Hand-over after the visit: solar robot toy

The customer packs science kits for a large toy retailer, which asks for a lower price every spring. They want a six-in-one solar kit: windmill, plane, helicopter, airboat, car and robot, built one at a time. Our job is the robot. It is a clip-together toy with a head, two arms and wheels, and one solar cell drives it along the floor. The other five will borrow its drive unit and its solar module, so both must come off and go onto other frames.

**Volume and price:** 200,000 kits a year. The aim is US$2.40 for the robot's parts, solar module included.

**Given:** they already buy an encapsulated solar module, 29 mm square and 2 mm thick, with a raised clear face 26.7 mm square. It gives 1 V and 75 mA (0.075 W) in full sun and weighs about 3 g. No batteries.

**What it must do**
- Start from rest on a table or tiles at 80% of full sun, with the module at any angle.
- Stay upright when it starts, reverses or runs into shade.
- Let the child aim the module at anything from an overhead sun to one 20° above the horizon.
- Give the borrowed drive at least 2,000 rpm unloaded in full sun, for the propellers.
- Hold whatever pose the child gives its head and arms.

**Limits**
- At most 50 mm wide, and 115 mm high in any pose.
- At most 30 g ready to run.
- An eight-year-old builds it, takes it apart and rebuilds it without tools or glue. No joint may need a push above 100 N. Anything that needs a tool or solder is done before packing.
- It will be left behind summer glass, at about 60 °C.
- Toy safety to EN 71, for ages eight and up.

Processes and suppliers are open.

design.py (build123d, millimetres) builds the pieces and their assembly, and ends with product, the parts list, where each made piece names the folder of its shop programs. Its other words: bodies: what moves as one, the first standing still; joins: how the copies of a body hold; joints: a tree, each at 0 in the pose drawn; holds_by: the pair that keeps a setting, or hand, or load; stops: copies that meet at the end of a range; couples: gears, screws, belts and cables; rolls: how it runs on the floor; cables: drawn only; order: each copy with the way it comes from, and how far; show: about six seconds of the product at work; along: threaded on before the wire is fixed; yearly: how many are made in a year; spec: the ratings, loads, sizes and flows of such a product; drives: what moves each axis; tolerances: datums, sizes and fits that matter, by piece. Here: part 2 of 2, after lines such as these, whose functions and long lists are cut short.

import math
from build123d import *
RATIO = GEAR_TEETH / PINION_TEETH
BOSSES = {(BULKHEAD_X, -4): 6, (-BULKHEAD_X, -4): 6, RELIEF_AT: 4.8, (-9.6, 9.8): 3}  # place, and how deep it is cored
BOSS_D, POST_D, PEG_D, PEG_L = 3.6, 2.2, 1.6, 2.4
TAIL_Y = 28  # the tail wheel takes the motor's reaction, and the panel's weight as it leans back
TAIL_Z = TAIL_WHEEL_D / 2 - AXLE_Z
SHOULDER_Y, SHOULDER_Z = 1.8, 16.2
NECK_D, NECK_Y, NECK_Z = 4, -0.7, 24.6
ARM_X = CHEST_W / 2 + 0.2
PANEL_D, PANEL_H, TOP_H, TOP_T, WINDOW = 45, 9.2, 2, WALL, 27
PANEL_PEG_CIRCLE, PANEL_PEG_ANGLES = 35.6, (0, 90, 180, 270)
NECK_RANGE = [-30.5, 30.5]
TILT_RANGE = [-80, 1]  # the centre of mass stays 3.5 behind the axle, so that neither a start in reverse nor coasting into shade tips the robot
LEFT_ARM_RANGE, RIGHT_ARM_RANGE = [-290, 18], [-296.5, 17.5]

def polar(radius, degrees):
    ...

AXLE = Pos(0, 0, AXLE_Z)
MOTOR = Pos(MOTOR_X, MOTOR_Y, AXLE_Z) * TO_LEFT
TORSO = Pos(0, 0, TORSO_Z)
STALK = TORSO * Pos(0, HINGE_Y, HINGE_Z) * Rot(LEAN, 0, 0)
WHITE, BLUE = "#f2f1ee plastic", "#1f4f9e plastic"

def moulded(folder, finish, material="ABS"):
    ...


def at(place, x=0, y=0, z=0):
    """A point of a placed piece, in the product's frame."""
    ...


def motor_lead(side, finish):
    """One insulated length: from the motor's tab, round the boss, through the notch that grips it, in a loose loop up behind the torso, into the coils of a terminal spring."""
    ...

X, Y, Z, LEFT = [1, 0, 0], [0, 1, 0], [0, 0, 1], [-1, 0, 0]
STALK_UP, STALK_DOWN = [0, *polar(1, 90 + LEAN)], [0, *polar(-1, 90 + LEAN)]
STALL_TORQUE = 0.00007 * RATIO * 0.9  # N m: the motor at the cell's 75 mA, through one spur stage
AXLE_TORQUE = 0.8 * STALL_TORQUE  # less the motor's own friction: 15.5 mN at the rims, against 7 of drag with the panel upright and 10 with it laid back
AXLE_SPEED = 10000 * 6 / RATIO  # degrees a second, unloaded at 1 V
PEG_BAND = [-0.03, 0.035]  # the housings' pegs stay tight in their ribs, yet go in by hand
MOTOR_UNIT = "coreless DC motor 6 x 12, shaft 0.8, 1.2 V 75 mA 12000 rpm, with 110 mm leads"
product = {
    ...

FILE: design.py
    "pieces": {
        "Lower shell": moulded("lower_shell", WHITE),
        "Upper shell": moulded("upper_shell", WHITE),
        "Motor can": {"bought": MOTOR_UNIT, "material": "steel", "finish": "nickel steel", "grams": 1.5},
        "Motor rotor": {"bought": MOTOR_UNIT, "material": "copper", "finish": "copper", "grams": 0.4},
        "Pinion": moulded("pinion", "yellow plastic", "acetal (POM)"),
        "Gear": moulded("gear", "white plastic", "acetal (POM)"),
        "Axle": {"folder": "axle", "material": "cold-heading steel C10C", "finish": "nickel steel"},
        "Wheel": moulded("wheel", BLUE),
        "Band": moulded("band", BLUE),
        "Tail wheel": moulded("tail_wheel", BLUE),
        "Tail cap": moulded("tail_cap", BLUE),
        "Torso": moulded("torso", BLUE),
        "Head": moulded("head", WHITE),
        "Left arm": moulded("left_arm", WHITE),
        "Right arm": moulded("right_arm", WHITE),
        "Stalk": moulded("stalk", BLUE),
        "Panel tray": moulded("panel_tray", WHITE),
        "Panel top": moulded("panel_top", WHITE),
        "Solar cell": {"bought": "solar cell module 29 x 29, 1 V 75 mA", "material": "FR4", "finish": "#1c2350 plastic", "grams": 3},
        "Pad": {"folder": "pad", "material": "foam", "finish": "white foam"},
        "Terminal spring": {"folder": "terminal_spring", "material": "spring steel", "finish": "dark grey nickel steel"},
    },
    "bodies": {
        "frame": ["Lower shell-1", "Upper shell-1", "Motor can-1", "Band-1", "Tail cap-1", "Torso-1"],
        "rotor": ["Motor rotor-1", "Pinion-1"],
        "axle": ["Axle-1", "Gear-1", "Wheel-1", "Wheel-2"],
        "tail wheel": ["Tail wheel-1"],
        "head": ["Head-1"],
        "left arm": ["Left arm-1"],
        "right arm": ["Right arm-1"],
        "panel": ["Stalk-1", "Panel tray-1", "Panel top-1", "Solar cell-1", "Pad-1", "Pad-2", "Terminal spring-1", "Terminal spring-2"],
    },
    "joins": [
        ["Upper shell-1", "Lower shell-1", "press"],
        ["Motor can-1", "Lower shell-1", "snap"],
        ["Pinion-1", "Motor rotor-1", "press"],
        ["Gear-1", "Axle-1", "press"],  # pressed to its place in a jig, on a knurl that is rolled but not drawn
        ["Wheel-1", "Axle-1", "press"],
        ["Wheel-2", "Axle-1", "press"],
        ["Torso-1", "Band-1", "snap"],  # the band itself is held by its hooks, and by this tongue in the upper shell's window
        ["Tail cap-1", "Band-1", "press"],
        ["Stalk-1", "Torso-1", "snap"],  # it turns against friction and comes off to a pull; the jaw is drawn as moulded, not as sprung
        ["Stalk-1", "Panel tray-1", "press"],
        ["Panel top-1", "Panel tray-1", "press"],
        *[[f"Terminal spring-{n}", "Solar cell-1", "solder"] for n in (1, 2)],
        *[[f"Pad-{n}", "Solar cell-1", "glue"] for n in (1, 2)],  # sticky on the cell's side only; the cell is held between the top and the tray's ribs, which squeeze the foam
    ],
    "tolerances": {
        "Upper shell": {"features": [{"at": [*place, -PEG_L / 2], "d": PEG_D, "size": PEG_BAND} for place in BOSSES]},
        "Panel top": {"features": [{"at": [*polar(PANEL_PEG_CIRCLE / 2, angle), -TOP_H - PEG_L / 2], "d": PEG_D, "size": PEG_BAND} for angle in PANEL_PEG_ANGLES]},
    },
    "joints": [
        {"name": "drive", "type": "hinge", "on": "frame", "moves": "axle", "at": at(AXLE), "axis": X},
        {"name": "motor", "type": "hinge", "on": "frame", "moves": "rotor", "at": at(MOTOR), "axis": X},
        {"name": "tail wheel", "type": "hinge", "on": "frame", "moves": "tail wheel", "at": at(AXLE, 0, TAIL_Y, TAIL_Z), "axis": X},
        {"name": "neck", "type": "hinge", "on": "frame", "moves": "head", "at": at(TORSO, 0, NECK_Y, NECK_Z), "axis": Z, "range": NECK_RANGE,
         "holds_by": ["Head-1", "Torso-1"]},
        {"name": "left shoulder", "type": "hinge", "on": "frame", "moves": "left arm", "at": at(TORSO, ARM_X, SHOULDER_Y, SHOULDER_Z), "axis": X,
         "range": LEFT_ARM_RANGE, "holds_by": ["Left arm-1", "Torso-1"]},
        {"name": "right shoulder", "type": "hinge", "on": "frame", "moves": "right arm", "at": at(TORSO, -ARM_X, SHOULDER_Y, SHOULDER_Z), "axis": X,
         "range": RIGHT_ARM_RANGE, "holds_by": ["Right arm-1", "Torso-1"]},
        {"name": "panel tilt", "type": "hinge", "on": "frame", "moves": "panel", "at": at(STALK), "axis": X, "range": TILT_RANGE,
         "holds_by": ["Stalk-1", "Torso-1"]},
    ],
    "stops": [
        *[{"joint": "neck", "at": end, "between": ["Head-1", "Torso-1"]} for end in NECK_RANGE],
        *[{"joint": "left shoulder", "at": end, "between": ["Left arm-1", "Upper shell-1"]} for end in LEFT_ARM_RANGE],
        *[{"joint": "right shoulder", "at": end, "between": ["Right arm-1", "Upper shell-1"]} for end in RIGHT_ARM_RANGE],
        {"joint": "panel tilt", "at": TILT_RANGE[0], "between": ["Stalk-1", "Torso-1"]},
        {"joint": "panel tilt", "at": TILT_RANGE[1], "between": ["Stalk-1", "Torso-1"]},
    ],
    "couples": [{"follows": "motor", "drive": "drive", "ratio": -RATIO, "between": ["Pinion-1", "Gear-1"]}],
    # The cell limits the current, so peak and rated torque differ only by the motor's own friction
    "drives": [{"joint": "drive", "by": ["Motor can-1", "Motor rotor-1"], "rated": AXLE_TORQUE, "peak": STALL_TORQUE, "speed": AXLE_SPEED}],
    "rolls": {"along": [0, -1, 0], "wheels": [["drive", "Wheel-1"], ["tail wheel", "Tail wheel-1"]], "driven_by": "drive"},
    # Supply: one rail, the solar cell, 1 V and 75 mA in full sun. No battery, switch, driver or sensor; shading the cell stops the motor.
    # Plus: cell, terminal spring 1, red lead, motor. Minus: motor, black lead, terminal spring 2, cell. Swapping the leads reverses the robot.
    # The cell can't give more than its 75 mA, even when shorted, so there is no fuse.
    "cables": [motor_lead(1, "red plastic"), motor_lead(-1, "black plastic")],
    "order": [
        {"put": ["Lower shell-1"]},
        {"group": "drive train", "steps": [
            {"put": ["Motor can-1", "Motor rotor-1"]},
            {"put": ["Pinion-1"], "from": LEFT, "travel": 6},
            {"group": "geared axle", "steps": [{"put": ["Axle-1"]}, {"put": ["Gear-1"], "from": LEFT, "travel": 12}]},
            {"put": ["@geared axle"], "from": [0, -1, 0], "travel": 8}]},
        {"put": ["@drive train"], "from": Z, "travel": 12},
        {"put": ["Upper shell-1"], "from": Z, "travel": 12},
        {"put": ["Band-1"], "from": LEFT, "travel": 32},
        {"put": ["Wheel-1"], "from": X, "travel": 8},
        {"put": ["Wheel-2"], "from": LEFT, "travel": 8},
        {"put": ["Tail wheel-1"], "path": [[7, 0, 0], [0, 14, 0]]},
        {"put": ["Tail cap-1"], "from": X, "travel": 6},
        {"put": ["Torso-1"], "from": Z, "travel": 12},
        {"put": ["Head-1"], "from": Z, "travel": 14},
        {"put": ["Left arm-1"], "from": X, "travel": 6},
        {"put": ["Right arm-1"], "from": LEFT, "travel": 6},
        {"group": "solar module", "steps": [
            {"put": ["Panel tray-1"]},
            {"group": "cell", "steps": [
                {"put": ["Solar cell-1"]},
                {"put": ["Terminal spring-1", "Terminal spring-2"], "from": STALK_DOWN, "travel": 10},
                {"put": ["Pad-1", "Pad-2"], "from": STALK_DOWN, "travel": 20}]},
            {"put": ["@cell"], "from": STALK_UP, "travel": 22},
            {"put": ["Panel top-1"], "from": STALK_UP, "travel": 8},
            {"put": ["Stalk-1"], "from": STALK_DOWN, "travel": 16}]},
        {"put": ["@solar module"], "from": STALK_UP, "travel": 10},
    ],
    "show": [
        {"move": {"neck": 28, "left shoulder": -150}, "seconds": 0.8},
        {"move": {"neck": -28, "left shoulder": -50, "right shoulder": -150}, "seconds": 0.8},
        {"move": {"neck": 0, "right shoulder": -50}, "seconds": 0.5},
        {"move": {"panel tilt": -35}, "seconds": 0.7},
        {"move": {"drive": 720}, "seconds": 2.6, "steady": True},
        {"move": {"panel tilt": 0, "left shoulder": 0, "right shoulder": 0}, "seconds": 0.8},
    ],
    "spec": {"grams": 24, "volts": 1, "watts": 0.075, "loads": [{"joint": "drive", "newton_metres": STALL_TORQUE}]},
}
